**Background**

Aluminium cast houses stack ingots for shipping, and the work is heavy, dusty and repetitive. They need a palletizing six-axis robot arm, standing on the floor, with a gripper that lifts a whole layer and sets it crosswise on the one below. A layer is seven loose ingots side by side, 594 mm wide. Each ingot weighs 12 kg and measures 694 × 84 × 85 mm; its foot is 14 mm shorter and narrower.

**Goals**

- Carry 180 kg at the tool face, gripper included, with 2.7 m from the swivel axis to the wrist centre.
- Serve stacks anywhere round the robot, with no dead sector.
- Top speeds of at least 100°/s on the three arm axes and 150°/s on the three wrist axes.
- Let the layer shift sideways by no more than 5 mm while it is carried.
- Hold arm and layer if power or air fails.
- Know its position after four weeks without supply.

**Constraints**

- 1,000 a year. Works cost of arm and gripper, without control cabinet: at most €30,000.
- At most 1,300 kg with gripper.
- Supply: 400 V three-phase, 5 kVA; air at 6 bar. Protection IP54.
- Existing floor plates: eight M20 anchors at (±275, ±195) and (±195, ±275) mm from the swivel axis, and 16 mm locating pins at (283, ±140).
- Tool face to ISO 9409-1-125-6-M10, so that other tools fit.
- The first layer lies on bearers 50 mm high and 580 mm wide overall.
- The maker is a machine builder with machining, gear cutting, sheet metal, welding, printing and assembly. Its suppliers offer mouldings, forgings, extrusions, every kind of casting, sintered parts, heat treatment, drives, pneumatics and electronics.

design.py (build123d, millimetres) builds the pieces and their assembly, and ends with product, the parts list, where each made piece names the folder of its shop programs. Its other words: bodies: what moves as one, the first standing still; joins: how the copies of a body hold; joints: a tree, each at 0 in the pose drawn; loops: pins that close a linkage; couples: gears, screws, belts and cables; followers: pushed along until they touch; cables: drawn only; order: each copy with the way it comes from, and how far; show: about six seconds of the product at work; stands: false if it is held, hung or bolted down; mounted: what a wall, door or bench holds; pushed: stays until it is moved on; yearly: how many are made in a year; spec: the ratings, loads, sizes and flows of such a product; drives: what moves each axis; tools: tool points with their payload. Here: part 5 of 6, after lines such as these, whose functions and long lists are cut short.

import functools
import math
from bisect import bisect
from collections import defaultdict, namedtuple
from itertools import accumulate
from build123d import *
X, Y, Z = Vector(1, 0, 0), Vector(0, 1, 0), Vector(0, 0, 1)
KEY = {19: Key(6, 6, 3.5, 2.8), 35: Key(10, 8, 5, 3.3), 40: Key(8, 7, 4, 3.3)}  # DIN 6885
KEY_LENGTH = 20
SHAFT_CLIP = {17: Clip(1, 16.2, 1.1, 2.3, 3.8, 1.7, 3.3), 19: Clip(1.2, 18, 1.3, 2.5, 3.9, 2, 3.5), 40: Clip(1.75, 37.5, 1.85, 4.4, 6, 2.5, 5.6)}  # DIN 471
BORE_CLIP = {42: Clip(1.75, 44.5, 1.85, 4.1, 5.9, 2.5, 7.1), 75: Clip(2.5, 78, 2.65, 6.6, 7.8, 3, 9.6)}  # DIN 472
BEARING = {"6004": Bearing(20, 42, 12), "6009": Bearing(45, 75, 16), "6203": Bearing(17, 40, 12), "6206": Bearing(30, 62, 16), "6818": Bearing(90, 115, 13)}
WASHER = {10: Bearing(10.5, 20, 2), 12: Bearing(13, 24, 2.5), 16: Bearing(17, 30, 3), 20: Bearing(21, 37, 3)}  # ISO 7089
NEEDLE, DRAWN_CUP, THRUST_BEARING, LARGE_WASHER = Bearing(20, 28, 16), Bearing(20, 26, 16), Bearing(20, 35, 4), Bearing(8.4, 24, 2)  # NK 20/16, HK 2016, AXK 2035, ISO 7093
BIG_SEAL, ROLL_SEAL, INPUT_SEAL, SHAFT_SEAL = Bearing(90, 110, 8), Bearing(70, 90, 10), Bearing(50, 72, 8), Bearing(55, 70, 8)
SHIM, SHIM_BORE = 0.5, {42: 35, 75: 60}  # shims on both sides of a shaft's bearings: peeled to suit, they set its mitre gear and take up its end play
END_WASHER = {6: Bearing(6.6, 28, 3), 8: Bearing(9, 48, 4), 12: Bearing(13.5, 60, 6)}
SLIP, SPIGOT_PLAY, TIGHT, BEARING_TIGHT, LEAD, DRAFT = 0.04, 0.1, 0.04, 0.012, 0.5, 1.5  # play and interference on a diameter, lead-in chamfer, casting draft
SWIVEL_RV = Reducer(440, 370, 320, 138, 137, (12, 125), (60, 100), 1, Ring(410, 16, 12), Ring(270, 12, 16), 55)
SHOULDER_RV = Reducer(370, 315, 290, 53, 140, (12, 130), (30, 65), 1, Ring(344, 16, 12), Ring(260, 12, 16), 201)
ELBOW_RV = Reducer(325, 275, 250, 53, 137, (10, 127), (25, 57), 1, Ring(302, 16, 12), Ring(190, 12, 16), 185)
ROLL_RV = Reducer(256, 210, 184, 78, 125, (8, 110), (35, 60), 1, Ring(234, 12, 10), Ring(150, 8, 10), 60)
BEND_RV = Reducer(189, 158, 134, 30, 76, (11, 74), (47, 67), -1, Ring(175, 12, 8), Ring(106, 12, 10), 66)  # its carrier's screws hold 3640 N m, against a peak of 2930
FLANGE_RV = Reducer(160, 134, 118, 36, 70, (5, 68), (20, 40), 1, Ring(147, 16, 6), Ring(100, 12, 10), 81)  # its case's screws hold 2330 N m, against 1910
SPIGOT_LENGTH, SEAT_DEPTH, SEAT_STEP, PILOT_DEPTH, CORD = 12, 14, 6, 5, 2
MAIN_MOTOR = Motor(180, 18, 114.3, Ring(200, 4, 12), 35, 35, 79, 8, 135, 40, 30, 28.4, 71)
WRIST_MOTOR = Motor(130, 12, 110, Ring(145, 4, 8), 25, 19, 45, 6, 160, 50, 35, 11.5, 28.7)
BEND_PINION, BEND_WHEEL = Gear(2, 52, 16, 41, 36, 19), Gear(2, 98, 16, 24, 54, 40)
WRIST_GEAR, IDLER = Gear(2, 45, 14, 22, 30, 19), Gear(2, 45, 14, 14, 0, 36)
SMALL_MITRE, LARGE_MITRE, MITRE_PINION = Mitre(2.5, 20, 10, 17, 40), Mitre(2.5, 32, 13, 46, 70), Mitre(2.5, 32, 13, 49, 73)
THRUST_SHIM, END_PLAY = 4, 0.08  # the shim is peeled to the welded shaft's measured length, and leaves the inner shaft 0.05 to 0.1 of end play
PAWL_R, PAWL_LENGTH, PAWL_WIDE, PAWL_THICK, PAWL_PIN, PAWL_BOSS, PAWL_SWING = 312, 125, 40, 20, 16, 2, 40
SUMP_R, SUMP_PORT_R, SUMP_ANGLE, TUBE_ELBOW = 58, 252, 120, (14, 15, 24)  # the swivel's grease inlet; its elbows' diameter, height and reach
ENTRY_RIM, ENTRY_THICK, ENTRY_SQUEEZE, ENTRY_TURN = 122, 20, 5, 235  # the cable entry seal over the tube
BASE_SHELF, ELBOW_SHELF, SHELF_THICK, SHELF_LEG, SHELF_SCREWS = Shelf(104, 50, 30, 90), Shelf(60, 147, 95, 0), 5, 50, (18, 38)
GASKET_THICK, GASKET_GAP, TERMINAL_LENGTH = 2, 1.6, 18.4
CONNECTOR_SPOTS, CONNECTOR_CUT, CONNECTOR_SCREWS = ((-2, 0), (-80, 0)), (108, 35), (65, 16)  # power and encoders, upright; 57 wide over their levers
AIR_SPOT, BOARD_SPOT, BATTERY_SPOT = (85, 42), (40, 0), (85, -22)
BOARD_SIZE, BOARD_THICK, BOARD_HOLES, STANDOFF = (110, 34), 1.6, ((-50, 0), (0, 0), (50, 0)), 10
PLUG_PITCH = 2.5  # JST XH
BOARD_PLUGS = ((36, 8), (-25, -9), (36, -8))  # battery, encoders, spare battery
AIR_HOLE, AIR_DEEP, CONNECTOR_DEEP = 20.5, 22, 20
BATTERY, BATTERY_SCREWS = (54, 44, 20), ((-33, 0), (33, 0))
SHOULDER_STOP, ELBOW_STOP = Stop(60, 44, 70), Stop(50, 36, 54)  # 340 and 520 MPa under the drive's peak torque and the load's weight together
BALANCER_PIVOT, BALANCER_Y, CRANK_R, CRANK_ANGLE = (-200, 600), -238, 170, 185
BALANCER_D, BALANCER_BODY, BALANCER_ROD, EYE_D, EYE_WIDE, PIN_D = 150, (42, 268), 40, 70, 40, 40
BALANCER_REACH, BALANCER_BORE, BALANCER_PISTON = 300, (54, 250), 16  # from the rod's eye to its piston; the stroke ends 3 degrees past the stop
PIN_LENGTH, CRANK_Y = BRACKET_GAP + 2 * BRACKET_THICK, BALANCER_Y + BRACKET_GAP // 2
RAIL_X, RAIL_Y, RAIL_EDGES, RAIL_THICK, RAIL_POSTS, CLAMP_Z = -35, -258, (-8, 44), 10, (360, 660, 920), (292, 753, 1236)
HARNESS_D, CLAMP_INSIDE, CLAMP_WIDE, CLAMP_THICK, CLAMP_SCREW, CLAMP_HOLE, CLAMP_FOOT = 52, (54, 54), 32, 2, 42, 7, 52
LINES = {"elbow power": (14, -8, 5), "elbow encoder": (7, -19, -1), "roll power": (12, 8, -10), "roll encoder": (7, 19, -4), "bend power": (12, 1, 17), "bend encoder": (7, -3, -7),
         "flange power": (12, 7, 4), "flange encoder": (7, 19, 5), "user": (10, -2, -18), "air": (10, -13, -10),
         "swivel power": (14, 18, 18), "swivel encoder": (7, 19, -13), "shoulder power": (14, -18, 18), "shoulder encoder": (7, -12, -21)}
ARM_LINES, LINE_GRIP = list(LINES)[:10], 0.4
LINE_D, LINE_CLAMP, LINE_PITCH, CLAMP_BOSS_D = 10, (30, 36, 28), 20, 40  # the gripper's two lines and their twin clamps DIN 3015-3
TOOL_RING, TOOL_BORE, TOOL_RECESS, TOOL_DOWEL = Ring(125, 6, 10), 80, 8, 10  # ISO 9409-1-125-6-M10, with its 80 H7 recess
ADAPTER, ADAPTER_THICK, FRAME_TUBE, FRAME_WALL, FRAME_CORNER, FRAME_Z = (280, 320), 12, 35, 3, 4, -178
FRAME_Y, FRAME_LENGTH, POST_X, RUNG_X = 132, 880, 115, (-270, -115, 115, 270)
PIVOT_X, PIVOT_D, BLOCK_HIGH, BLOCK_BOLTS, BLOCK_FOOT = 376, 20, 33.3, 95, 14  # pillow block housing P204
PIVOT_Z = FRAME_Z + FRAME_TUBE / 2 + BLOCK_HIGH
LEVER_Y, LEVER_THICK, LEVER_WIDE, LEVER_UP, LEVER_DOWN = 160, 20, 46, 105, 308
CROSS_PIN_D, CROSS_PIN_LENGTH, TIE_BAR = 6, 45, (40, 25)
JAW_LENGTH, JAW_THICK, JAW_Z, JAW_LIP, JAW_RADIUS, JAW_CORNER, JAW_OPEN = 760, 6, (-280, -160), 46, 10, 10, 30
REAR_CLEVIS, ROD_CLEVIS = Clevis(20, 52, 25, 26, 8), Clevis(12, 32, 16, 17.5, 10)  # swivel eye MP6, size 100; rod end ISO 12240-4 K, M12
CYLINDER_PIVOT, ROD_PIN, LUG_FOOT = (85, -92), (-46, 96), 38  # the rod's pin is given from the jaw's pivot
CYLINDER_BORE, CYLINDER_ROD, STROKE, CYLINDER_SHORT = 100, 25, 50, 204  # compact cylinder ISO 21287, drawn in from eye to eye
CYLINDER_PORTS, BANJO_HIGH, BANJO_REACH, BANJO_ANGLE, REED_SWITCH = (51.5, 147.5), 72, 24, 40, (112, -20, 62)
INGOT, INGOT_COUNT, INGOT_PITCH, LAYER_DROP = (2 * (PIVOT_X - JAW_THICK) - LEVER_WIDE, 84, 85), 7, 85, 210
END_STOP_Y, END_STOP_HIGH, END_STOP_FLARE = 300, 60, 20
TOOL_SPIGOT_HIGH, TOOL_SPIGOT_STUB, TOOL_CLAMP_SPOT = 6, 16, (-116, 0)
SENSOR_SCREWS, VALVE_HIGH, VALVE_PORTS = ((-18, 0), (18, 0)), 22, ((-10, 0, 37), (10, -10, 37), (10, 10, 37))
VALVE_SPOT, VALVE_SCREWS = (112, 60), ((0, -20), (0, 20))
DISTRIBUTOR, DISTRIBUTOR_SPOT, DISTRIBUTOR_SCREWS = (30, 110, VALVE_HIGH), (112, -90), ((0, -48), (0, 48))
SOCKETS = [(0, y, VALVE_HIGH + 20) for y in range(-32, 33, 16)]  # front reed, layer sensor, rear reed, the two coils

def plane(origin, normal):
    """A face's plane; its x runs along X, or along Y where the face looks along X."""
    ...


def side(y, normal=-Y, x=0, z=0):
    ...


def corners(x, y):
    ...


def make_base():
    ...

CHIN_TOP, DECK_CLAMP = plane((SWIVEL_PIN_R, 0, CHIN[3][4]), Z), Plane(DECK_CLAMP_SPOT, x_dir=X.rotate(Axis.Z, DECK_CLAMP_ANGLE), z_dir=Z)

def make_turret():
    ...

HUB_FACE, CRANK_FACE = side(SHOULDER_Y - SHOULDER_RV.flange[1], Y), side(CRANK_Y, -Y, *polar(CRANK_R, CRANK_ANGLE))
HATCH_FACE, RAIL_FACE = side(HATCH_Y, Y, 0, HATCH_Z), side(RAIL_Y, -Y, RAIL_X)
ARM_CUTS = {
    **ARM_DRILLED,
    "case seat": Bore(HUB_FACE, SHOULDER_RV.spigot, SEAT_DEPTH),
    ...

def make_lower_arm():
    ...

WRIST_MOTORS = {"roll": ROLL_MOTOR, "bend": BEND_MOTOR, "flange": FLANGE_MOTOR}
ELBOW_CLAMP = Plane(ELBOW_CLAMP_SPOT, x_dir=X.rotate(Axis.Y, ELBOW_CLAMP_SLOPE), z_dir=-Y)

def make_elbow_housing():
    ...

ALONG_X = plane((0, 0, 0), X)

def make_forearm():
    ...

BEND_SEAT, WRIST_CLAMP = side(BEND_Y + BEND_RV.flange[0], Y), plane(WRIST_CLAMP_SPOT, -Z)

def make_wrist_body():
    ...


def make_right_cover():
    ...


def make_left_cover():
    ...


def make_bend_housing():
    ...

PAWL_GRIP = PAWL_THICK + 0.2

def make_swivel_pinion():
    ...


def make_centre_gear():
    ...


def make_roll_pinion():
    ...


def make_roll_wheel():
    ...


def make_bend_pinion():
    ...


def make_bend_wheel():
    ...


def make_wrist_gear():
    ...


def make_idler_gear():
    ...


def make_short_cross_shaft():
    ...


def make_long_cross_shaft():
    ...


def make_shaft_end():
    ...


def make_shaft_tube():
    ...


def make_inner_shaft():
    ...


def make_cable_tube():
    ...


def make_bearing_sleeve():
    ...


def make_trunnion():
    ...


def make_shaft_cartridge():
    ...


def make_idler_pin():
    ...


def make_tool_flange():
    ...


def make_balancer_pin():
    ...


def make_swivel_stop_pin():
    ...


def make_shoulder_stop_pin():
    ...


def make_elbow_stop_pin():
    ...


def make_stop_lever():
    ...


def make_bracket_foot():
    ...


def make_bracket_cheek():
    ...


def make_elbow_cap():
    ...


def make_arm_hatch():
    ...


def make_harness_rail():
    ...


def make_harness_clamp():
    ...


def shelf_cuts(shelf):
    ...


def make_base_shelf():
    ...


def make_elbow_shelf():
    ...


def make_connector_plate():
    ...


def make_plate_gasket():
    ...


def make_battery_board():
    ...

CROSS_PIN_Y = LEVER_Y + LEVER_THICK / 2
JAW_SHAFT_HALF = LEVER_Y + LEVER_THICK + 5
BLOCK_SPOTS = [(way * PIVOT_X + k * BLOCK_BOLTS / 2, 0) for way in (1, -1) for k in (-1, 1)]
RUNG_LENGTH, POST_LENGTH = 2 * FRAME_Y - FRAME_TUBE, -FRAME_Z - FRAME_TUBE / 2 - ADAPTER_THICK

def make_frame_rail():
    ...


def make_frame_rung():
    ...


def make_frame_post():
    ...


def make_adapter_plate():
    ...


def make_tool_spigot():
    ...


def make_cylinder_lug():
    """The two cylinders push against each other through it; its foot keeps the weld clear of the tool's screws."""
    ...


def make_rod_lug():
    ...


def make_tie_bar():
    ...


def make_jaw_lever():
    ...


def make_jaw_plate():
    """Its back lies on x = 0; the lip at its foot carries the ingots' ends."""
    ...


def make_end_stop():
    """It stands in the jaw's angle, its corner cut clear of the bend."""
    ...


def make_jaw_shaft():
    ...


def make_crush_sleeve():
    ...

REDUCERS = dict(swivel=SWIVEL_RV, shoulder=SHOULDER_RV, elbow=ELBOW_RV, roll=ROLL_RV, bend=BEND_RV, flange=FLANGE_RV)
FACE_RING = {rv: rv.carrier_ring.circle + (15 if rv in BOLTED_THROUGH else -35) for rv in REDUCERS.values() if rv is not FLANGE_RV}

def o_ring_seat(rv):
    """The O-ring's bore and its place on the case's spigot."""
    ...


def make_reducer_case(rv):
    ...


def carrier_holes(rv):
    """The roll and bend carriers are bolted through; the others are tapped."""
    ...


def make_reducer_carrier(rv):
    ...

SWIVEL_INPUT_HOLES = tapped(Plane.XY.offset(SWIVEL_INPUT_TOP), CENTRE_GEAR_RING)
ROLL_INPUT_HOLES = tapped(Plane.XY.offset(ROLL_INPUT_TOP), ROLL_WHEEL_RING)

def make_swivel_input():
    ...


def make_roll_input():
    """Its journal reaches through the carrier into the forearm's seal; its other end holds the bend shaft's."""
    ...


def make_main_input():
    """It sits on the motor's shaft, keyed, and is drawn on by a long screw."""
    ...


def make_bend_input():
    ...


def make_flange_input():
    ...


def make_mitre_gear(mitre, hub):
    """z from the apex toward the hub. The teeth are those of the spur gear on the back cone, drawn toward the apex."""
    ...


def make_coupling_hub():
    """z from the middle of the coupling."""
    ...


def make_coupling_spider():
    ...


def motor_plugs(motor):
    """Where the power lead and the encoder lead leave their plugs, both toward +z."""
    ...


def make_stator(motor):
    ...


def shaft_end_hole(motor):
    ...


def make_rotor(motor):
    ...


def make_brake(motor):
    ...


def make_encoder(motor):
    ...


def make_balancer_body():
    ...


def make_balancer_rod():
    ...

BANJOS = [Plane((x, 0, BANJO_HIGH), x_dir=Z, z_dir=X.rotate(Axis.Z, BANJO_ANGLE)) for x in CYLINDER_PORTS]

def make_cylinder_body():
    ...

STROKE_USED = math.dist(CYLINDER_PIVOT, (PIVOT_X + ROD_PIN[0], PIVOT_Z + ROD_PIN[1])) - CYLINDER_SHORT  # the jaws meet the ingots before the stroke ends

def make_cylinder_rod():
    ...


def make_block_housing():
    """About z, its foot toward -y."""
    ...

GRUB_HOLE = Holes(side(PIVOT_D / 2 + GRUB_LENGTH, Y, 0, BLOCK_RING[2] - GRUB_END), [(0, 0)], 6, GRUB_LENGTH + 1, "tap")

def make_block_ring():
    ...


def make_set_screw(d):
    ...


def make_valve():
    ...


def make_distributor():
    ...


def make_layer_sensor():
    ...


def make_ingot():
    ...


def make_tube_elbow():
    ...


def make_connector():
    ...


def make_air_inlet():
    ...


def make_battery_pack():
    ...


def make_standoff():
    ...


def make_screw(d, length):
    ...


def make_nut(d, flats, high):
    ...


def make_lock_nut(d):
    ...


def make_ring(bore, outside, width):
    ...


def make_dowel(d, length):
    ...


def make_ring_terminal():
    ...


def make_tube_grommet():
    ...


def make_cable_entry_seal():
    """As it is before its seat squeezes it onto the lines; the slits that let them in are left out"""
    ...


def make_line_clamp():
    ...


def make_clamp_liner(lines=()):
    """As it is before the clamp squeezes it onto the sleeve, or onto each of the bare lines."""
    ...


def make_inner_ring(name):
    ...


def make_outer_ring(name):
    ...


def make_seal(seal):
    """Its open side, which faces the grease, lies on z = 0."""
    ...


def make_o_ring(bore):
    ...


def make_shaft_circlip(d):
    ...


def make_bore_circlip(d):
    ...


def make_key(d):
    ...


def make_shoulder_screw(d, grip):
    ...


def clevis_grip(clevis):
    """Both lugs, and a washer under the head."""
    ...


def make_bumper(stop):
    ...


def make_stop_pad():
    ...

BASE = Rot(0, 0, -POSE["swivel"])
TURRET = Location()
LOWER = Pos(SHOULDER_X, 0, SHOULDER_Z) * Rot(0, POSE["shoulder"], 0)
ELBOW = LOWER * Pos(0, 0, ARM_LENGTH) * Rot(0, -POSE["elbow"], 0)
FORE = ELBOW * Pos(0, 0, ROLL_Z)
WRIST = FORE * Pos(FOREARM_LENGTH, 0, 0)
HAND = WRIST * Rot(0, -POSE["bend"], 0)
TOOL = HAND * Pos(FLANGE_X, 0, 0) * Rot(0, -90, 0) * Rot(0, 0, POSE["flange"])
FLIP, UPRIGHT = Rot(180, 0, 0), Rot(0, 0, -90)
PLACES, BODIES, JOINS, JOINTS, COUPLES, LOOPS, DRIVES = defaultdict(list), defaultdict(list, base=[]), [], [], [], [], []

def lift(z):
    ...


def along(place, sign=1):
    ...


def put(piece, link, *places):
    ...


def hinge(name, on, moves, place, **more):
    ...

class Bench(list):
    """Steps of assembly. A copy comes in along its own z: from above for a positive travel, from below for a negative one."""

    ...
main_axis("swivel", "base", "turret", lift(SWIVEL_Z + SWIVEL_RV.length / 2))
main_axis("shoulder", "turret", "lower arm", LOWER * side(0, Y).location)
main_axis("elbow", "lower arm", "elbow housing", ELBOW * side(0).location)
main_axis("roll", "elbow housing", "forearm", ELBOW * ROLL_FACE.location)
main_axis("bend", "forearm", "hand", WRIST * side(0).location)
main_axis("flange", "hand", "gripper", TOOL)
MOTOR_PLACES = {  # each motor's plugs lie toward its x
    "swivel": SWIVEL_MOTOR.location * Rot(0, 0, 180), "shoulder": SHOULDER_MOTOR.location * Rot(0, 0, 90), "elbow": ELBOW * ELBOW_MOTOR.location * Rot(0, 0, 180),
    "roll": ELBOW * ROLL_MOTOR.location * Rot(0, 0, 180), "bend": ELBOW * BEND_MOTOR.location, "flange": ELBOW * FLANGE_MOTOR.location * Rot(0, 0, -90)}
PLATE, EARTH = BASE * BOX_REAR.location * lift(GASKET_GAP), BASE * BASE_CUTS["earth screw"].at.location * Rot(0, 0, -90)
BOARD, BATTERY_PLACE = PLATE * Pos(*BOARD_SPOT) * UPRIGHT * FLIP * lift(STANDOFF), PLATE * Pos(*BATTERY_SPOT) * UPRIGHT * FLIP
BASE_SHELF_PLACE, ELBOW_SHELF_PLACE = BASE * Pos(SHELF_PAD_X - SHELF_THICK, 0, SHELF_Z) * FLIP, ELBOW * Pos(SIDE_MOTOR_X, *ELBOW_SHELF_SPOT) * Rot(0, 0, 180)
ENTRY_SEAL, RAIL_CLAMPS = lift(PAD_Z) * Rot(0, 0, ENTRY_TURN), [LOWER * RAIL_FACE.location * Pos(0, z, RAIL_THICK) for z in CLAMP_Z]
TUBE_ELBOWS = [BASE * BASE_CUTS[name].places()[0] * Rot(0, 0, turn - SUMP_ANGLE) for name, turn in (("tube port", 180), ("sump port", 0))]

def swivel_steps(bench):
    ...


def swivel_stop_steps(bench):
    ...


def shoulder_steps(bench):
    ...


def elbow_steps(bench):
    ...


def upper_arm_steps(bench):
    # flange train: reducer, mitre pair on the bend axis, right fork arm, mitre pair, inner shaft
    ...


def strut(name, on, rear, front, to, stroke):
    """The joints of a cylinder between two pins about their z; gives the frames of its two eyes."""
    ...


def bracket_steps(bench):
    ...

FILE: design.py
def balancer_steps(bench):
    """It is pinned in without gas, and charged afterwards."""
    rear, front = side(BALANCER_Y, -Y, *BALANCER_PIVOT).location, LOWER * CRANK_FACE.offset(CRANK_Y - BALANCER_Y).location
    piston = (front.position - rear.position).length - BALANCER_REACH
    eyes = strut("balancer", "turret", rear, front, "lower arm", [BALANCER_BORE[0] - piston, BALANCER_BORE[1] - BALANCER_PISTON - piston])
    bench.lead(put("Balancer body", "balancer", eyes[0]) + put("Balancer rod", "balancer rod", eyes[1]), eyes[0], (0, 75, 0), (0, 0, 200))
    for link, end in (("turret", rear * lift(PIN_LENGTH / 2)), ("lower arm", front * lift(EYE_WIDE / 2 + LEAD))):
        bench.fit("Balancer pin", link, end * lift(-PIN_LENGTH), PIN_LENGTH + 10)
        bench.fit("End washer M12", link, end, 10)
        bench.screws(12, 120, link, end * lift(END_WASHER[12].width), [(0, 0)])
    back = rear * FLIP * lift(PIN_LENGTH / 2)
    bench.fit("End washer M12", "turret", back, 30)
    bench.fit("Lock nut M12", "turret", back * lift(END_WASHER[12].width), 22)


def rail_steps(bench):
    rail = LOWER * RAIL_FACE.location
    bench.fit("Harness rail", "lower arm", rail, 20)
    bench.screws(8, 25, "lower arm", rail * lift(RAIL_THICK), ARM_CUTS["rail screws"].spots)
    bench.harness_clamps("Clamp liner", "lower arm", *RAIL_CLAMPS)


CYLINDERS, JAWS_OPEN = {}, {"front jaw": JAW_OPEN, "rear jaw": JAW_OPEN}
VALVE, SENSOR = TOOL * Pos(*VALVE_SPOT), TOOL * Pos(RUNG_X[2], 0, FRAME_Z - FRAME_TUBE / 2) * Rot(0, 0, 90) * FLIP
DISTRIBUTOR_PLACE, TOOL_CLAMP = TOOL * Pos(*DISTRIBUTOR_SPOT), TOOL * Pos(*TOOL_CLAMP_SPOT) * UPRIGHT


def frame_unit():
    """The gripper's frame, MAG welded."""
    frame, link = Bench(), "gripper"
    plate = frame.fit("Adapter plate", link, TOOL * lift(-ADAPTER_THICK))
    lugs = put("Cylinder lug", link, *[TOOL * side(y).location for y in (-REAR_CLEVIS.gap / 2, REAR_CLEVIS.gap / 2 + REAR_CLEVIS.lug)])
    posts = put("Frame post", link, *[TOOL * Pos(x, y, -ADAPTER_THICK - POST_LENGTH / 2) * Rot(0, 90, 0) for x, y in corners(POST_X, FRAME_Y)])
    rails = put("Frame rail", link, *[TOOL * Pos(0, y, FRAME_Z) for y in (FRAME_Y, -FRAME_Y)])
    rungs = put("Frame rung", link, *[TOOL * Pos(x, 0, FRAME_Z) * Rot(0, 0, 90) for x in RUNG_X])
    sleeves = put("Crush sleeve", link, *[TOOL * Pos(x, y, FRAME_Z) for y in (FRAME_Y, -FRAME_Y) for x, _ in BLOCK_SPOTS])
    for names in (lugs, posts, rails, rungs, sleeves):
        frame.bring(names, TOOL, -50)
    JOINS.extend([sleeve, rails[k // len(BLOCK_SPOTS)], "weld"] for k, sleeve in enumerate(sleeves))  # ground flush
    JOINS.extend([name, plate, "weld"] for name in lugs + posts)
    JOINS.extend([post, rails[k // 2], "weld"] for k, post in enumerate(posts))
    JOINS.extend([rung, rail, "weld"] for rung in rungs for rail in rails)
    return frame


def jaw_steps(bench, name, half):
    link, pivot = f"{name} jaw", half * side(0, -Y, PIVOT_X, PIVOT_Z).location
    front, rear = pivot * Pos(*ROD_PIN), half * side(0, -Y, *CYLINDER_PIVOT).location
    hinge(link, "gripper", link, pivot, range=[0, JAW_OPEN])
    blocks = [pivot * Rot(0, turn, 0) * lift(-FRAME_Y) for turn in (0, 180)]
    for block in blocks:
        bench.bring(put("Pillow block", "gripper", block) + put("Pillow block ring", link, block), TOOL, 30)
    bolts = [half * Pos(PIVOT_X + x, y, FRAME_Z) for x, y in corners(BLOCK_BOLTS / 2, FRAME_Y)]
    bench.fit("Washer M10", "gripper", [bolt * lift(FRAME_TUBE / 2 + BLOCK_FOOT) for bolt in bolts], 60)
    bench.fit("Screw M10x65", "gripper", [bolt * lift(FRAME_TUBE / 2 + BLOCK_FOOT + WASHER[10].width) for bolt in bolts], 70)
    bench.lock_nuts(10, "gripper", [bolt * FLIP * lift(FRAME_TUBE / 2) for bolt in bolts])
    jaw = Bench()
    plate = jaw.fit("Jaw plate", link, half * Pos(PIVOT_X - LEVER_WIDE / 2, 0, PIVOT_Z))
    levers = put("Jaw lever", link, pivot * lift(LEVER_Y), pivot * lift(-LEVER_Y - LEVER_THICK))
    outward = half * ALONG_X.location
    jaw.bring(levers, outward, 60)
    JOINS.extend([lever, plate, "weld"] for lever in levers)  # MAG fillets
    tie = jaw.bring(put("Tie bar", link, pivot * Pos(0, LEVER_UP)), TOOL, 50)
    lugs = put("Rod lug", link, pivot * lift(ROD_CLEVIS.gap / 2), pivot * lift(-ROD_CLEVIS.gap / 2 - ROD_CLEVIS.lug))
    jaw.bring(lugs, outward, -50)
    JOINS.extend([other, tie, "weld"] for other in levers + lugs)
    angle = pivot * Pos(-LEVER_WIDE / 2 - JAW_THICK, JAW_Z[0] + JAW_THICK)
    stops = put("End stop", link, *[angle * lift(way * END_STOP_Y) * Rot(0, way * END_STOP_FLARE, 0) * lift(-JAW_THICK * (way > 0)) for way in (1, -1)])
    jaw.bring(stops, outward, -50)
    JOINS.extend([stop, plate, "weld"] for stop in stops)  # a fillet on the outer side
    eyes = CYLINDERS[name] = strut(f"{name} cylinder", "gripper", rear, front, link, [-STROKE_USED, STROKE - STROKE_USED])
    parts = put("Cylinder body", f"{name} cylinder", eyes[0]) + put("Cylinder rod", f"{name} cylinder rod", eyes[1])
    bench.bring(parts, eyes[0] * ALONG_X.location, 420)
    DRIVES.append(dict(joint=link, by=parts, rated=340, peak=490, speed=60))
    bench.clevis_bolt("Clevis bolt", "gripper", rear, REAR_CLEVIS)
    bench.unit(link, jaw, outward, 150)
    shaft = bench.fit("Jaw shaft", link, pivot, 2 * JAW_SHAFT_HALF + 10)
    for lever, y in zip(levers, (CROSS_PIN_Y, -CROSS_PIN_Y)):
        bench.fit("Spring pin", link, pivot * plane((-CROSS_PIN_LENGTH / 2, 0, y), X).location, 50, "press", [shaft, lever])
    for block in blocks:
        bench.lead(put("Set screw", link, block * GRUB_HOLE.at.location), block, (0, 4.5, 0), (0, 0, 6), (0, 40, 0))
    bench.clevis_bolt("Rod bolt", link, front, ROD_CLEVIS)


def gripper_steps(bench):
    """The gripper is built complete, and goes on and off with its six screws."""
    gripper, link = Bench(), "gripper"
    gripper.unit("gripper frame", frame_unit(), TOOL, 0)
    gripper.fit("Tool spigot", link, TOOL, 20, "press", ["Adapter plate-1"])
    jaw_steps(gripper, "front", TOOL)
    jaw_steps(gripper, "rear", TOOL * Rot(0, 0, 180))
    for piece, place, spots in (("Valve", VALVE, VALVE_SCREWS), ("Distributor", DISTRIBUTOR_PLACE, DISTRIBUTOR_SCREWS)):
        gripper.fit(piece, link, place, 15)
        gripper.screws(4, 30, link, place * lift(VALVE_HIGH), spots)
    gripper.fit("Layer sensor", link, SENSOR, 15)
    gripper.screws(3, 10, link, SENSOR * lift(6), SENSOR_SCREWS)
    gripper.line_clamp(link, TOOL_CLAMP)
    bench.fit("Tool dowel", link, TOOL * Pos(TOOL_RING.circle / 2, 0, -12), -20, "press", ["Tool flange-1"])
    bench.unit(link, gripper, TOOL, -40)
    bench.ring(TOOL_RING, 30, link, TOOL * FLIP * lift(ADAPTER_THICK))
    layer = TOOL * lift(PIVOT_Z + JAW_Z[0] + JAW_THICK)
    ingots = put("Ingot", "layer", *[layer * Pos(0, (k - (INGOT_COUNT - 1) / 2) * INGOT_PITCH) for k in range(INGOT_COUNT)])
    bench.lead(ingots, TOOL, (0, 0, END_STOP_HIGH + 5), (0, -JAW_LENGTH, 0))
    JOINTS.append(dict(name="layer", type="slide", on="gripper", moves="layer", at=list(layer.position), axis=along(TOOL, -1), range=[0, LAYER_DROP], loose=True, after=JAWS_OPEN))


ORDER = Bench()
for steps in (swivel_steps, swivel_stop_steps, bracket_steps, shoulder_steps, elbow_steps, upper_arm_steps, balancer_steps, rail_steps, gripper_steps):
    steps(ORDER)


# ================================================================ cables and hoses
def via(link, frame, *stations):
    """Points of a cable on one link: (x, y, z), or (x, y, z, direction)."""
    return [(link, (frame * Pos(*s[:3])).position, (frame * Pos(s[3])).position - frame.position if len(s) > 3 else None) for s in stations]


def headed(*runs):
    """Where no direction is given, a cable runs on from the point before to the point after."""
    stations = sum(runs, [])
    for k, (link, at, way) in enumerate(stations):
        if way is None:
            way = (at - stations[k - 1][1]).normalized() + (stations[k + 1][1] - at).normalized()
        yield link, at, way.normalized()


def cable(d, finish, *runs):
    return dict(d=d, finish=finish, through=[[link, list(at), list(way)] for link, at, way in headed(*runs)])


def bundle(first, runs, last):
    """The harness's cross sections from one grip to the next, each a link and a plane; their twist is spread evenly."""
    stations = list(headed([(first[0], first[1].origin, first[1].z_dir)], *runs, [(last[0], last[1].origin, last[1].z_dir)]))
    planes = [first[1]]
    for _, at, way in stations[1:]:
        across, mitre = planes[-1].x_dir, (planes[-1].z_dir + way).normalized()
        planes.append(Plane(at, x_dir=across - mitre * 2 * across.dot(mitre), z_dir=way))
    twist = math.degrees(math.atan2(last[1].x_dir.dot(planes[-1].y_dir), last[1].x_dir.dot(planes[-1].x_dir)))
    run = [0, *accumulate((b.origin - a.origin).length for a, b in zip(planes, planes[1:]))]
    return [(link, at.location * Rot(0, 0, twist * s / run[-1])) for (link, *_), at, s in zip(stations, planes, run)]


def strand(line, sections):
    return [via(link, frame, (*LINES[line][1:], 0, Z))[0] for link, frame in sections]


def liner_faces(link, place):
    """Where the harness enters a clamp, and where it leaves."""
    return [(link, Plane(place * side(way * (CLAMP_WIDE / 2 + 3), -Y, 0, CLAMP_INSIDE[1] / 2).location)) for way in (1, -1)]


SLEEVING, SHEATH, HOSE = "#707375 plastic", "black rubber", "#c4c6c8 plastic"


def on_turret(*stations):
    return via("turret", TURRET, *stations)


def on_elbow(*stations):
    return via("elbow housing", ELBOW, *stations)


def on_gripper(*stations):
    return via("gripper", TOOL, *stations)


def through(*faces):
    return [(link, at.origin, at.z_dir) for link, at in faces]


BASE_GRIP, ELBOW_GRIP = (liner_faces(link, place * shelf_cuts(shelf)["clamp screws"].at.location)
                         for link, place, shelf in (("base", BASE_SHELF_PLACE, BASE_SHELF), ("elbow housing", ELBOW_SHELF_PLACE, ELBOW_SHELF)))
SEAL_GRIP = [("turret", Plane(ENTRY_SEAL * lift(z))) for z in (-ENTRY_THICK, 3)]
# From the base's clamp the lines lie in a loose coil under the floor and rise to the entry seal: 1300 of free length, which the swivel twists by 140 degrees a metre.
COIL = bundle(BASE_GRIP[0], [through(BASE_GRIP[1]), via("base", BASE, (-160, -35, 40), (-60, -165, 35), (105, -185, 35), (235, 10, 35), (155, 110, 35), (46, 66, 35, (-2, -3, 0)),
                                                        (13, 19, 58), (0, 0, 115, Z)), through(SEAL_GRIP[0])], SEAL_GRIP[1])
# The deck's clamp sends the sleeve outward: its bow, 640 long, stays 25 clear of the balancer's eye at the shoulder's back limit.
SLEEVE_RUN = [through(*liner_faces("turret", DECK_CLAMP.location)), on_turret((255, -295, 445), (295, -350, 555)),
              via("lower arm", LOWER, (-15, -340, 75)), *[via("lower arm", place, (0, CLAMP_WIDE / 2 * way, CLAMP_INSIDE[1] / 2, Y)) for place, way in zip(RAIL_CLAMPS, (-1, 0, 1))]]
# From the top clamp the lines loop on bare, 600 long; over the elbow's range they bend no tighter than 80.
ARM_RUN = bundle(SEAL_GRIP[1], [on_turret((20, -15, 425), (70, -50, 450)), *SLEEVE_RUN, on_elbow((-150, -370, 235), (-115, -375, 340), (-45, -315, 400)), through(ELBOW_GRIP[0])], ELBOW_GRIP[1])


def harness(line):
    """A line from its place on the rear plate to where it leaves the bundle."""
    if line == "air":
        start = via("base", PLATE, (*AIR_SPOT, -AIR_DEEP, -Z))
    else:
        power = "power" in line
        column = sorted((name for name in LINES if name != "air" and ("power" in name) == power), key=lambda name: LINES[name][2])
        start = via("base", PLATE, (CONNECTOR_SPOTS[not power][0], 44 + (column.index(line) + 1 - len(column)) * (15 if power else 10), -CONNECTOR_DEEP, -Z))
    return start + strand(line, COIL + ARM_RUN[1:] * (line in ARM_LINES))


def base_cables():
    """The battery's leads, earth, and the swivel's grease tube."""
    (power, _), (encoders, _), (_, high, reach) = *CONNECTOR_SPOTS, TUBE_ELBOW
    return [
        *(cable(1.6, finish, via("base", BATTERY_PLACE, (14 + 8 * pole, 0, BATTERY[2], Z)), via("base", BOARD * Pos(pole * PLUG_PITCH / 2, 0), (36 + 4 * pole, -15, 35), (*BOARD_PLUGS[0], BOARD_THICK, -Z)))
          for finish, pole in (("red plastic", -1), ("black plastic", 1))),
        cable(4, SHEATH, via("base", BOARD, (*BOARD_PLUGS[1], BOARD_THICK, Z)), via("base", PLATE, (-10, -45, -85), (encoders, -35, -CONNECTOR_DEEP, Z))),
        cable(4, "green plastic", via("base", EARTH, (TERMINAL_LENGTH, 0, 2.8, X), (38, 0, 35)), via("base", PLATE, (power, -46, -CONNECTOR_DEEP, Z))),
        cable(8, HOSE, *[via("base", place, (reach, 0, high, way)) for place, way in zip(TUBE_ELBOWS, (X, -X))]),
    ]


def motor_leads():
    """Power and brake, then encoder: each runs unbroken from the base's connector to its plug on the motor."""
    ways = {
        "swivel": (on_turret((15, -55, 430), (30, -135, 460), (25, -220, 460), (0, -295, 475), (-55, -340, 515), (-145, -350, 570), (-210, -325, 620), (-250, -255, 655), (-250, -145, 640)),
                   on_turret((-55, 15, 525), (-155, -5, 625))),
        "shoulder": (on_turret((65, 25, 480), (105, 70, 575), (160, 125, 600), (190, 165, 600), (205, 205, 595), (235, 300, 575), (290, 305, 550)),
                     on_turret((20, 40, 515), (90, 90, 605), (135, 135, 620), (180, 175, 620), (210, 225, 615), (245, 335, 600), (295, 355, 590))),
        "elbow": (on_elbow((15, 40, 380), (-85, 235, 285), (-120, 290, 130), (-110, 275, 30)), on_elbow((30, 45, 375), (-85, 255, 290), (-110, 325, 135), (-75, 330, 25))),
        "roll": (on_elbow((-15, -70, 350), (-85, -85, 315), (-110, -195, 270)), on_elbow((-20, -85, 365), (-105, -115, 325), (-170, -170, 265))),
        "bend": (on_elbow((-5, 40, 385), (-90, 150, 315), (-100, 200, 260)), on_elbow((5, 0, 375), (-120, 110, 315), (-170, 165, 260))),
        "flange": (on_elbow((-20, -70, 385), (-175, -110, 395), (-200, -35, 385)), on_elbow((-25, -80, 380), (-175, -80, 360), (-230, -40, 350))),
    }
    leads = []
    for axis, runs in ways.items():
        for line, run, plug in zip((f"{axis} power", f"{axis} encoder"), runs, motor_plugs(WRIST_MOTOR if axis in WRIST_MOTORS else MAIN_MOTOR)):
            leads.append(cable(LINES[line][0], SHEATH, harness(line), run, via(run[0][0], MOTOR_PLACES[axis], (*plug, -Z))))
    return leads + [dict(d=22, finish=SLEEVING, through=leads[0]["through"][-len(ways["swivel"][0]):])]  # a sleeve guards the first where it passes the balancer


def wrist_lines():
    """Air to the valve and 24 V to the distributor, through three clamps."""
    # The coil round the forearm is 1450 long, and a full turn of the roll either way takes 1400 at most.
    # The bight beside the hand is 1100 long: the bend's range takes 800
    lines, turns = [], {"air": ((55, -80, 355), (95, -90, 330), (105, -205, 315)), "user": ((40, -75, 335), (75, -85, 305), (100, -200, 300))}
    for line, finish, off, end in (("air", HOSE, LINE_PITCH / 2, via("gripper", VALVE, (-60, -150, 45), (-20, -70, 90), (*VALVE_PORTS[0], -Z))),
                                   ("user", "#4a4440 plastic", -LINE_PITCH / 2, via("gripper", DISTRIBUTOR_PLACE, (-DISTRIBUTOR[0] / 2, -35, VALVE_HIGH / 2, X)))):
        clamp = [(way * LINE_CLAMP[0] / 2, off, LINE_CLAMP[2] / 2, X) for way in (-1, 1)]
        lines.append(cable(LINE_D, finish, harness(line), on_elbow(*turns[line]),
                           via("elbow housing", ELBOW * ELBOW_CLAMP.location, *clamp, (150, off - 35, -20)),
                           via("forearm", FORE * Pos(off, 0), (495, -85, -215), (575, 110, -160), (630, 150, 10), (675, 20, 105), (730, -110, 20), (790, -95, -120)),
                           via("forearm", WRIST * WRIST_CLAMP.location, *clamp, (110, off - 70, 20)),
                           via("hand", HAND * Pos(0, -off), (205, 205, -85), (115, 245, 90), (130, 160, 235), (190, 135, 200), (200, 175, 50), (210, 145, -40)),
                           via("gripper", TOOL_CLAMP, *clamp, (110, 70 + off, 20)), end))
    return lines


def gripper_lines():
    """Hoses from the valve to both ends of each cylinder; leads from the distributor to the reed switches, the layer sensor and the valve's coils."""
    lines, reeds = [], []
    hoses = {"front": (((150, 15, 80), (175, -50, 30), (170, -70, -15)), ((165, 50, 85), (250, -35, 55), (260, -65, 10))),
             "rear": (((130, 85, 75), (155, 140, 25), (115, 85, -45), (-105, 165, -30), (-170, 115, -20)), ((160, 80, 75), (210, 95, 20), (125, 75, -40), (-115, 100, -45), (-220, 145, -5), (-260, 105, 0)))}
    for name, eyes in CYLINDERS.items():
        link = f"{name} cylinder"
        for port, way, banjo in zip(VALVE_PORTS[1:], hoses[name], BANJOS):
            lines.append(cable(8, SHEATH, via("gripper", VALVE, (*port, Z)), on_gripper(*way), via(link, eyes[0] * banjo.location, (0, 0, BANJO_REACH, -Z))))
        reeds.append(via(link, eyes[0], (*REED_SWITCH, -Z)))
    ends = (on_gripper((155, -125, 70), (190, -110, -40)) + reeds[0],
            on_gripper((155, -95, 70), (165, -95, -25), (165, -80, -160)) + via("gripper", SENSOR, (0, 10, 20, -Y)),
            on_gripper((150, -65, 70), (155, -65, 0), (75, -50, -105), (-65, 55, -125), (-185, 85, -90)) + reeds[1],
            via("gripper", VALVE, (0, -95, 75), (0, -55, VALVE_HIGH + 26, -Z)), via("gripper", VALVE, (10, -85, 85), (5, 25, 85), (0, 55, VALVE_HIGH + 26, -Z)))
    return lines + [cable(4, SHEATH, via("gripper", DISTRIBUTOR_PLACE, (*socket, Z)), end) for socket, end in zip(SOCKETS, ends)]


CABLES = [*motor_leads(), *wrist_lines(), cable(HARNESS_D, SLEEVING, *SLEEVE_RUN), *base_cables(), *gripper_lines()]


# ================================================================ the product
def copies(piece, shape):
    return [place * shape for place in PLACES[piece]]


if __name__ == "__main__":
    assembly = Compound(children=[
        *copies("Base", make_base()),  # Base
        *copies("Turret", make_turret()),  # Turret
        *copies("Lower arm", make_lower_arm()),  # Lower arm
        *copies("Elbow housing", make_elbow_housing()),  # Elbow housing
        *copies("Forearm", make_forearm()),  # Forearm
        *copies("Wrist body", make_wrist_body()),  # Wrist body
        *copies("Right cover", make_right_cover()),  # Right cover
        *copies("Left cover", make_left_cover()),  # Left cover
        *copies("Bend housing", make_bend_housing()),  # Bend housing
        *copies("Swivel pinion", make_swivel_pinion()),  # Swivel pinion
        *copies("Centre gear", make_centre_gear()),  # Centre gear
        *copies("Roll pinion", make_roll_pinion()),  # Roll pinion
        *copies("Roll wheel", make_roll_wheel()),  # Roll wheel
        *copies("Bend pinion", make_bend_pinion()),  # Bend pinion
        *copies("Bend wheel", make_bend_wheel()),  # Bend wheel
        *copies("Wrist gear", make_wrist_gear()),  # Wrist gear
        *copies("Idler gear", make_idler_gear()),  # Idler gear
        *copies("Short cross shaft", make_short_cross_shaft()),  # Short cross shaft
        *copies("Long cross shaft", make_long_cross_shaft()),  # Long cross shaft
        *copies("Shaft end", make_shaft_end()),  # Shaft end
        *copies("Shaft tube", make_shaft_tube()),  # Shaft tube
        *copies("Inner shaft", make_inner_shaft()),  # Inner shaft
        *copies("Cable tube", make_cable_tube()),  # Cable tube
        *copies("Bearing sleeve", make_bearing_sleeve()),  # Bearing sleeve
        *copies("Trunnion", make_trunnion()),  # Trunnion
        *copies("Shaft cartridge", make_shaft_cartridge()),  # Shaft cartridge
        *copies("Idler pin", make_idler_pin()),  # Idler pin
        *copies("Tool flange", make_tool_flange()),  # Tool flange
        *copies("Balancer pin", make_balancer_pin()),  # Balancer pin
        *copies("Swivel stop pin", make_swivel_stop_pin()),  # Swivel stop pin
        *copies("Shoulder stop pin", make_shoulder_stop_pin()),  # Shoulder stop pin
        *copies("Elbow stop pin", make_elbow_stop_pin()),  # Elbow stop pin
        *copies("Stop lever", make_stop_lever()),  # Stop lever
        *copies("Bracket foot", make_bracket_foot()),  # Bracket foot
        *copies("Bracket cheek", make_bracket_cheek()),  # Bracket cheek
        *copies("Elbow cap", make_elbow_cap()),  # Elbow cap
        *copies("Arm hatch", make_arm_hatch()),  # Arm hatch
        *copies("Harness rail", make_harness_rail()),  # Harness rail
        *copies("Harness clamp", make_harness_clamp()),  # Harness clamp
        *copies("Base shelf", make_base_shelf()),  # Base shelf
        *copies("Elbow shelf", make_elbow_shelf()),  # Elbow shelf
        *copies("Connector plate", make_connector_plate()),  # Connector plate
        *copies("Plate gasket", make_plate_gasket()),  # Plate gasket
        *copies("Battery board", make_battery_board()),  # Battery board
        *copies("Frame rail", make_frame_rail()),  # Frame rail
        *copies("Frame rung", make_frame_rung()),  # Frame rung
        *copies("Frame post", make_frame_post()),  # Frame post
        *copies("Adapter plate", make_adapter_plate()),  # Adapter plate
        *copies("Tool spigot", make_tool_spigot()),  # Tool spigot
        *copies("Cylinder lug", make_cylinder_lug()),  # Cylinder lug
        *copies("Jaw lever", make_jaw_lever()),  # Jaw lever
        *copies("Jaw plate", make_jaw_plate()),  # Jaw plate
        *copies("End stop", make_end_stop()),  # End stop
        *copies("Jaw shaft", make_jaw_shaft()),  # Jaw shaft
        *copies("Tie bar", make_tie_bar()),  # Tie bar
        *copies("Rod lug", make_rod_lug()),  # Rod lug
        *copies("Crush sleeve", make_crush_sleeve()),  # Crush sleeve
        *copies("Swivel reducer case", make_reducer_case(SWIVEL_RV)),  # Swivel reducer case
        *copies("Shoulder reducer case", make_reducer_case(SHOULDER_RV)),  # Shoulder reducer case
        *copies("Elbow reducer case", make_reducer_case(ELBOW_RV)),  # Elbow reducer case
        *copies("Flange reducer case", make_reducer_case(FLANGE_RV)),  # Flange reducer case
        *copies("Bend reducer case", make_reducer_case(BEND_RV)),  # Bend reducer case
        *copies("Roll reducer case", make_reducer_case(ROLL_RV)),  # Roll reducer case
        *copies("Swivel reducer carrier", make_reducer_carrier(SWIVEL_RV)),  # Swivel reducer carrier
        *copies("Shoulder reducer carrier", make_reducer_carrier(SHOULDER_RV)),  # Shoulder reducer carrier
        *copies("Elbow reducer carrier", make_reducer_carrier(ELBOW_RV)),  # Elbow reducer carrier
        *copies("Flange reducer carrier", make_reducer_carrier(FLANGE_RV)),  # Flange reducer carrier
        *copies("Bend reducer carrier", make_reducer_carrier(BEND_RV)),  # Bend reducer carrier
        *copies("Roll reducer carrier", make_reducer_carrier(ROLL_RV)),  # Roll reducer carrier
        *copies("Swivel reducer input", make_swivel_input()),  # Swivel reducer input
        *copies("Roll reducer input", make_roll_input()),  # Roll reducer input
        *copies("Shoulder reducer input", make_main_input()),  # Shoulder reducer input
        *copies("Elbow reducer input", make_main_input()),  # Elbow reducer input
        *copies("Bend reducer input", make_bend_input()),  # Bend reducer input
        *copies("Flange reducer input", make_flange_input()),  # Flange reducer input
        *copies("Small mitre gear", make_mitre_gear(SMALL_MITRE, WRIST_GEAR)),  # Small mitre gear
        *copies("Large mitre wheel", make_mitre_gear(LARGE_MITRE, WRIST_GEAR)),  # Large mitre wheel
        *copies("Large mitre pinion", make_mitre_gear(MITRE_PINION, BEND_WHEEL)),  # Large mitre pinion
        *copies("Coupling hub", make_coupling_hub()),  # Coupling hub
        *copies("Coupling spider", make_coupling_spider()),  # Coupling spider
        *copies("Main motor stator", make_stator(MAIN_MOTOR)),  # Main motor stator
        *copies("Wrist motor stator", make_stator(WRIST_MOTOR)),  # Wrist motor stator
        *copies("Main motor rotor", make_rotor(MAIN_MOTOR)),  # Main motor rotor
        *copies("Wrist motor rotor", make_rotor(WRIST_MOTOR)),  # Wrist motor rotor
        *copies("Main motor brake", make_brake(MAIN_MOTOR)),  # Main motor brake
        *copies("Wrist motor brake", make_brake(WRIST_MOTOR)),  # Wrist motor brake
        *copies("Main motor encoder", make_encoder(MAIN_MOTOR)),  # Main motor encoder
        *copies("Wrist motor encoder", make_encoder(WRIST_MOTOR)),  # Wrist motor encoder
        *copies("Balancer body", make_balancer_body()),  # Balancer body
        *copies("Balancer rod", make_balancer_rod()),  # Balancer rod
        *copies("Cylinder body", make_cylinder_body()),  # Cylinder body
        *copies("Cylinder rod", make_cylinder_rod()),  # Cylinder rod
        *copies("Pillow block", make_block_housing()),  # Pillow block
        *copies("Pillow block ring", make_block_ring()),  # Pillow block ring
        *copies("Grease plug", make_set_screw(10)),  # Grease plug
        *copies("Set screw", make_set_screw(6)),  # Set screw
        *copies("Valve", make_valve()),  # Valve
        *copies("Distributor", make_distributor()),  # Distributor
        *copies("Layer sensor", make_layer_sensor()),  # Layer sensor
        *copies("Ingot", make_ingot()),  # Ingot
        *copies("Tube elbow", make_tube_elbow()),  # Tube elbow
        *copies("Base connector", make_connector()),  # Base connector
        *copies("Air inlet", make_air_inlet()),  # Air inlet
        *copies("Battery pack", make_battery_pack()),  # Battery pack
        *copies("Standoff", make_standoff()),  # Standoff
        *copies("Air inlet nut", make_nut(20, 24, 6)),  # Air inlet nut
        *copies("Lock nut M10", make_lock_nut(10)),  # Lock nut M10
        *copies("Lock nut M12", make_lock_nut(12)),  # Lock nut M12
        *copies("Lock nut M16", make_lock_nut(16)),  # Lock nut M16
        *copies("Needle bearing", make_ring(NEEDLE.bore + 0.03, *NEEDLE[1:])),  # Needle bearing
        *copies("Drawn cup bearing", make_ring(DRAWN_CUP.bore + 0.03, *DRAWN_CUP[1:])),  # Drawn cup bearing
        *copies("Thrust bearing", make_ring(THRUST_BEARING.bore + SPIGOT_PLAY, *THRUST_BEARING[1:])),  # Thrust bearing
        *copies("Thrust shim", make_ring(THRUST_BEARING.bore + SPIGOT_PLAY, THRUST_BEARING.outside, THRUST_SHIM)),  # Thrust shim
        *copies("Shim 42", make_ring(SHIM_BORE[42], 42 - SPIGOT_PLAY, SHIM)),  # Shim 42
        *copies("Shim 75", make_ring(SHIM_BORE[75], 75 - SPIGOT_PLAY, SHIM)),  # Shim 75
        *copies("Spring pin", make_ring(3.6, CROSS_PIN_D, CROSS_PIN_LENGTH)),  # Spring pin
        *copies("End washer M6", make_ring(*END_WASHER[6])),  # End washer M6
        *copies("End washer M8", make_ring(*END_WASHER[8])),  # End washer M8
        *copies("Washer M10", make_ring(*WASHER[10])),  # Washer M10
        *copies("End washer M12", make_ring(*END_WASHER[12])),  # End washer M12
        *copies("Washer M12", make_ring(*WASHER[12])),  # Washer M12
        *copies("Washer M16", make_ring(*WASHER[16])),  # Washer M16
        *copies("Washer M20", make_ring(*WASHER[20])),  # Washer M20
        *copies("Large washer", make_ring(*LARGE_WASHER)),  # Large washer
        *copies("Cover dowel", make_dowel(5, 16)),  # Cover dowel
        *copies("Tool dowel", make_dowel(TOOL_DOWEL, 24)),  # Tool dowel
        *copies("Ring terminal", make_ring_terminal()),  # Ring terminal
        *copies("Tube grommet", make_tube_grommet()),  # Tube grommet
        *copies("Cable entry seal", make_cable_entry_seal()),  # Cable entry seal
        *copies("Line clamp", make_line_clamp()),  # Line clamp
        *copies("Clamp liner", make_clamp_liner()),  # Clamp liner
        *copies("Base liner", make_clamp_liner(LINES)),  # Base liner
        *copies("Elbow liner", make_clamp_liner(ARM_LINES)),  # Elbow liner
        *copies("Inner ring 6004", make_inner_ring("6004")),  # Inner ring 6004
        *copies("Inner ring 6009", make_inner_ring("6009")),  # Inner ring 6009
        *copies("Inner ring 6203", make_inner_ring("6203")),  # Inner ring 6203
        *copies("Inner ring 6206", make_inner_ring("6206")),  # Inner ring 6206
        *copies("Inner ring 6818", make_inner_ring("6818")),  # Inner ring 6818

        *copies("Outer ring 6004", make_outer_ring("6004")),  # Outer ring 6004
        *copies("Outer ring 6009", make_outer_ring("6009")),  # Outer ring 6009
        *copies("Outer ring 6203", make_outer_ring("6203")),  # Outer ring 6203
        *copies("Outer ring 6206", make_outer_ring("6206")),  # Outer ring 6206
        *copies("Outer ring 6818", make_outer_ring("6818")),  # Outer ring 6818
        *copies("Large seal", make_seal(BIG_SEAL)),  # Large seal
        *copies("Roll seal", make_seal(ROLL_SEAL)),  # Roll seal
        *copies("Input seal", make_seal(INPUT_SEAL)),  # Input seal
        *copies("Shaft seal", make_seal(SHAFT_SEAL)),  # Shaft seal
        *copies("Swivel O-ring", make_o_ring(o_ring_seat(SWIVEL_RV)[0])),  # Swivel O-ring
        *copies("Swivel face ring", make_o_ring(FACE_RING[SWIVEL_RV])),  # Swivel face ring
        *copies("Shoulder O-ring", make_o_ring(o_ring_seat(SHOULDER_RV)[0])),  # Shoulder O-ring
        *copies("Shoulder face ring", make_o_ring(FACE_RING[SHOULDER_RV])),  # Shoulder face ring
        *copies("Elbow O-ring", make_o_ring(o_ring_seat(ELBOW_RV)[0])),  # Elbow O-ring
        *copies("Elbow face ring", make_o_ring(FACE_RING[ELBOW_RV])),  # Elbow face ring
        *copies("Flange O-ring", make_o_ring(o_ring_seat(FLANGE_RV)[0])),  # Flange O-ring
        *copies("Bend O-ring", make_o_ring(o_ring_seat(BEND_RV)[0])),  # Bend O-ring
        *copies("Bend face ring", make_o_ring(FACE_RING[BEND_RV])),  # Bend face ring
        *copies("Roll O-ring", make_o_ring(o_ring_seat(ROLL_RV)[0])),  # Roll O-ring
        *copies("Roll face ring", make_o_ring(FACE_RING[ROLL_RV])),  # Roll face ring
        *copies("Circlip 17", make_shaft_circlip(17)),  # Circlip 17
        *copies("Circlip 19", make_shaft_circlip(19)),  # Circlip 19
        *copies("Circlip 40", make_shaft_circlip(40)),  # Circlip 40
        *copies("Bore circlip 42", make_bore_circlip(42)),  # Bore circlip 42
        *copies("Bore circlip 75", make_bore_circlip(75)),  # Bore circlip 75
        *copies("Key 6", make_key(WRIST_GEAR.bore)),  # Key 6
        *copies("Key 8", make_key(BEND_WHEEL.bore)),  # Key 8
        *copies("Clevis bolt", make_shoulder_screw(REAR_CLEVIS.pin, clevis_grip(REAR_CLEVIS))),  # Clevis bolt
        *copies("Rod bolt", make_shoulder_screw(ROD_CLEVIS.pin, clevis_grip(ROD_CLEVIS))),  # Rod bolt
        *copies("Lever screw", make_shoulder_screw(PAWL_PIN, PAWL_GRIP)),  # Lever screw
        *copies("Shoulder bumper", make_bumper(SHOULDER_STOP)),  # Shoulder bumper
        *copies("Elbow bumper", make_bumper(ELBOW_STOP)),  # Elbow bumper
        *copies("Stop pad", make_stop_pad()),  # Stop pad
        *copies("Screw M3x6", make_screw(3, 6)),  # Screw M3x6
        *copies("Screw M3x10", make_screw(3, 10)),  # Screw M3x10
        *copies("Screw M4x8", make_screw(4, 8)),  # Screw M4x8
        *copies("Screw M4x30", make_screw(4, 30)),  # Screw M4x30
        *copies("Screw M5x16", make_screw(5, 16)),  # Screw M5x16
        *copies("Screw M6x10", make_screw(6, 10)),  # Screw M6x10
        *copies("Screw M6x12", make_screw(6, 12)),  # Screw M6x12
        *copies("Screw M6x16", make_screw(6, 16)),  # Screw M6x16
        *copies("Screw M6x20", make_screw(6, 20)),  # Screw M6x20
        *copies("Screw M6x25", make_screw(6, 25)),  # Screw M6x25
        *copies("Screw M6x30", make_screw(6, 30)),  # Screw M6x30
        *copies("Screw M6x35", make_screw(6, 35)),  # Screw M6x35
        *copies("Screw M6x40", make_screw(6, 40)),  # Screw M6x40
        *copies("Screw M8x20", make_screw(8, 20)),  # Screw M8x20
        *copies("Screw M8x25", make_screw(8, 25)),  # Screw M8x25
        *copies("Screw M8x30", make_screw(8, 30)),  # Screw M8x30
        *copies("Screw M8x35", make_screw(8, 35)),  # Screw M8x35
        *copies("Screw M8x80", make_screw(8, 80)),  # Screw M8x80
        *copies("Screw M10x25", make_screw(10, 25)),  # Screw M10x25
        *copies("Screw M10x30", make_screw(10, 30)),  # Screw M10x30
        *copies("Screw M10x40", make_screw(10, 40)),  # Screw M10x40
        *copies("Screw M10x45", make_screw(10, 45)),  # Screw M10x45
        *copies("Screw M10x65", make_screw(10, 65)),  # Screw M10x65
        *copies("Screw M10x80", make_screw(10, 80)),  # Screw M10x80
        *copies("Screw M10x140", make_screw(10, 140)),  # Screw M10x140
        *copies("Screw M12x35", make_screw(12, 35)),  # Screw M12x35
        *copies("Screw M12x50", make_screw(12, 50)),  # Screw M12x50
        *copies("Screw M12x55", make_screw(12, 55)),  # Screw M12x55
        *copies("Screw M12x60", make_screw(12, 60)),  # Screw M12x60
        *copies("Screw M12x80", make_screw(12, 80)),  # Screw M12x80
        *copies("Screw M12x120", make_screw(12, 120)),  # Screw M12x120
        *copies("Screw M16x50", make_screw(16, 50)),  # Screw M16x50
        *copies("Screw M16x60", make_screw(16, 60)),  # Screw M16x60
    ])

BLUE, BLACK, PALE, STEEL = "#0b4fa8 paint", "#1c1d20 paint", "#b9b8ac paint", "steel"
# The iron is EN-GJS-500-7, the A356 is treated to T6, and the 42CrMo4 comes quenched and tempered
IRON, CAST_ALUMINIUM, GEAR_STEEL, SHAFT_STEEL, MILD = "ductile iron", "aluminium A356", "case-hardening steel 16MnCr5", "alloy steel 42CrMo4", "mild steel S235"
MADE = [
    (IRON, BLUE, ["Base", "Turret", "Lower arm", "Elbow housing", "Bend housing"]),
    (CAST_ALUMINIUM, BLUE, ["Forearm", "Wrist body", "Right cover", "Left cover"]),
    (GEAR_STEEL, STEEL, ["Swivel pinion", "Centre gear", "Roll pinion", "Roll wheel", "Bend pinion", "Bend wheel", "Wrist gear", "Idler gear"]),
    (SHAFT_STEEL, STEEL, ["Short cross shaft", "Long cross shaft", "Idler pin", "Balancer pin"]),
    (SHAFT_STEEL, BLUE, ["Shoulder stop pin", "Elbow stop pin"]),
    ("structural steel S355", BLUE, ["Swivel stop pin"]),
    ("steel C45", STEEL, ["Cable tube", "Bearing sleeve", "Trunnion", "Shaft cartridge", "Tool spigot"]),
    ("steel C45", BLUE, ["Tool flange"]),
    ("steel C45", "zinc steel", ["Jaw shaft"]),
    ("hardened shaft steel", STEEL, ["Inner shaft"]),
    ("structural steel S355", STEEL, ["Shaft tube", "Shaft end"]),
    ("structural steel S355", BLACK, ["Bracket foot", "Bracket cheek"]),
    ("structural steel S355", "zinc steel", ["Stop lever"]),
    ("steel DC01", BLUE, ["Elbow cap", "Arm hatch"]),
    (MILD, BLUE, ["Connector plate"]),
    ("steel DC01", "zinc steel", ["Harness clamp"]),
    (MILD, BLACK, ["Harness rail", "Base shelf", "Elbow shelf"]),
    ("structural steel S355", PALE, ["Jaw lever", "Jaw plate"]),
    (MILD, PALE, ["Adapter plate", "Frame rail", "Frame rung", "Frame post", "Crush sleeve", "Cylinder lug", "Tie bar", "Rod lug", "End stop"]),
    ("rubber NBR", "black rubber", ["Plate gasket"]),
    ("FR4", "green", ["Battery board"]),
]
PIECES = {name: dict(folder=name.lower().replace(" ", "_"), material=material, finish=finish) for material, finish, names in MADE for name in names}


def buy(piece, name, material="steel", finish=STEEL, **more):
    PIECES[piece] = dict(bought=name, material=material, finish=finish, **more)


def thread(male, d, pitch, z0, z1):
    return {"male": male, "d": d, "pitch": pitch, "from": [0, 0, z0], "to": [0, 0, z1]}


for axis, kind, torque, (case_kg, carrier_kg, input_kg), input_holes in (
        ("swivel", "hollow ", 3920, (33, 47, 5), SWIVEL_INPUT_HOLES), ("shoulder", "", 5390, (19, 56, 1.1), None), ("elbow", "", 4900, (13, 44, 1.1), None),
        ("roll", "hollow ", 1180, (8, 13, 2.4), ROLL_INPUT_HOLES), ("bend", "", 1225, (3.5, 7.2, 0.4), None), ("flange", "", 784, (2.5, 4.6, 1.1), None)):
    rv = REDUCERS[axis]
    sold = f"{kind}cycloidal reducer {rv.outside}, {torque} N m, ratio {rv.ratio}, with main bearings, output seal and input gear"
    buy(f"{axis.title()} reducer case", sold, finish=BLUE, grams=1000 * case_kg)
    buy(f"{axis.title()} reducer carrier", sold, grams=1000 * carrier_kg, threads=carrier_holes(rv).threads())
    buy(f"{axis.title()} reducer input", sold, grams=1000 * input_kg, threads=input_holes.threads() if input_holes else [])
    buy(f"{axis.title()} O-ring", f"ORING {o_ring_seat(rv)[0]:g}x{CORD}", "rubber NBR", "black rubber")
    if rv in FACE_RING:
        buy(f"{axis.title()} face ring", f"ORING {FACE_RING[rv]}x{CORD}", "rubber NBR", "black rubber")
for size, motor, power, kilos in (("Main", MAIN_MOTOR, 4.5, (13, 5.5, 4, 0.5)), ("Wrist", WRIST_MOTOR, 1.8, (6, 2.6, 1.8, 0.3))):
    sold = f"AC servo motor {motor.square}, 400 V {power} kW {motor.rated} N m, to 4000 rpm, with shaft seal, 24 V brake and absolute encoder"
    for part, finish, kg in zip(("stator", "rotor", "brake", "encoder"), (BLACK, STEEL, BLACK, "black plastic"), kilos):
        buy(f"{size} motor {part}", sold, finish=finish, grams=1000 * kg, threads=shaft_end_hole(motor).threads() if part == "rotor" else [])
for name, ball in BEARING.items():  # all run in grease; the roll seal and the two shaft seals shut it out of the forearm
    sold = f"open ball bearing {name}, {ball.bore} x {ball.outside} x {ball.width}"
    for ring in ("Inner", "Outer"):
        buy(f"{ring} ring {name}", f"BEARING {name}" if name in ("6004", "6203") else sold)
for d, clip in SHAFT_CLIP.items():
    buy(f"Circlip {d}", f"shaft circlip DIN 471 {d} x {clip.thick}, groove {clip.groove} x {clip.slot}", "spring steel", "blackened steel", flexible=True)
for d, clip in BORE_CLIP.items():
    buy(f"Bore circlip {d}", f"bore circlip DIN 472 {d} x {clip.thick}, groove {clip.groove} x {clip.slot}", "spring steel", "blackened steel", flexible=True)
for d, bore in SHIM_BORE.items():
    buy(f"Shim {d}", f"laminated shim ring {bore} x {d}, leaves of 0.05, peeled to about {SHIM}")
for d, washer in END_WASHER.items():
    buy(f"End washer M{d}", f"shaft end washer {washer.bore} x {washer.outside} x {washer.width}", finish="blackened steel")
for piece, seal in (("Large seal", BIG_SEAL), ("Roll seal", ROLL_SEAL), ("Input seal", INPUT_SEAL), ("Shaft seal", SHAFT_SEAL)):
    buy(piece, f"rotary shaft seal {seal.bore} x {seal.outside} x {seal.width}, type A, nbr", "rubber NBR", "black rubber")
for key in (KEY[WRIST_GEAR.bore], KEY[BEND_WHEEL.bore]):
    buy(f"Key {key.width}", f"parallel key DIN6885 A {key.width} x {key.height} x {KEY_LENGTH}, steel C45")
for piece, mitre, hub in (("Small mitre gear", SMALL_MITRE, WRIST_GEAR), ("Large mitre wheel", LARGE_MITRE, WRIST_GEAR), ("Large mitre pinion", MITRE_PINION, BEND_WHEEL)):
    buy(piece, f"hardened and ground mitre gear, module {mitre.module}, {mitre.teeth} teeth, bore {hub.bore} with keyway")
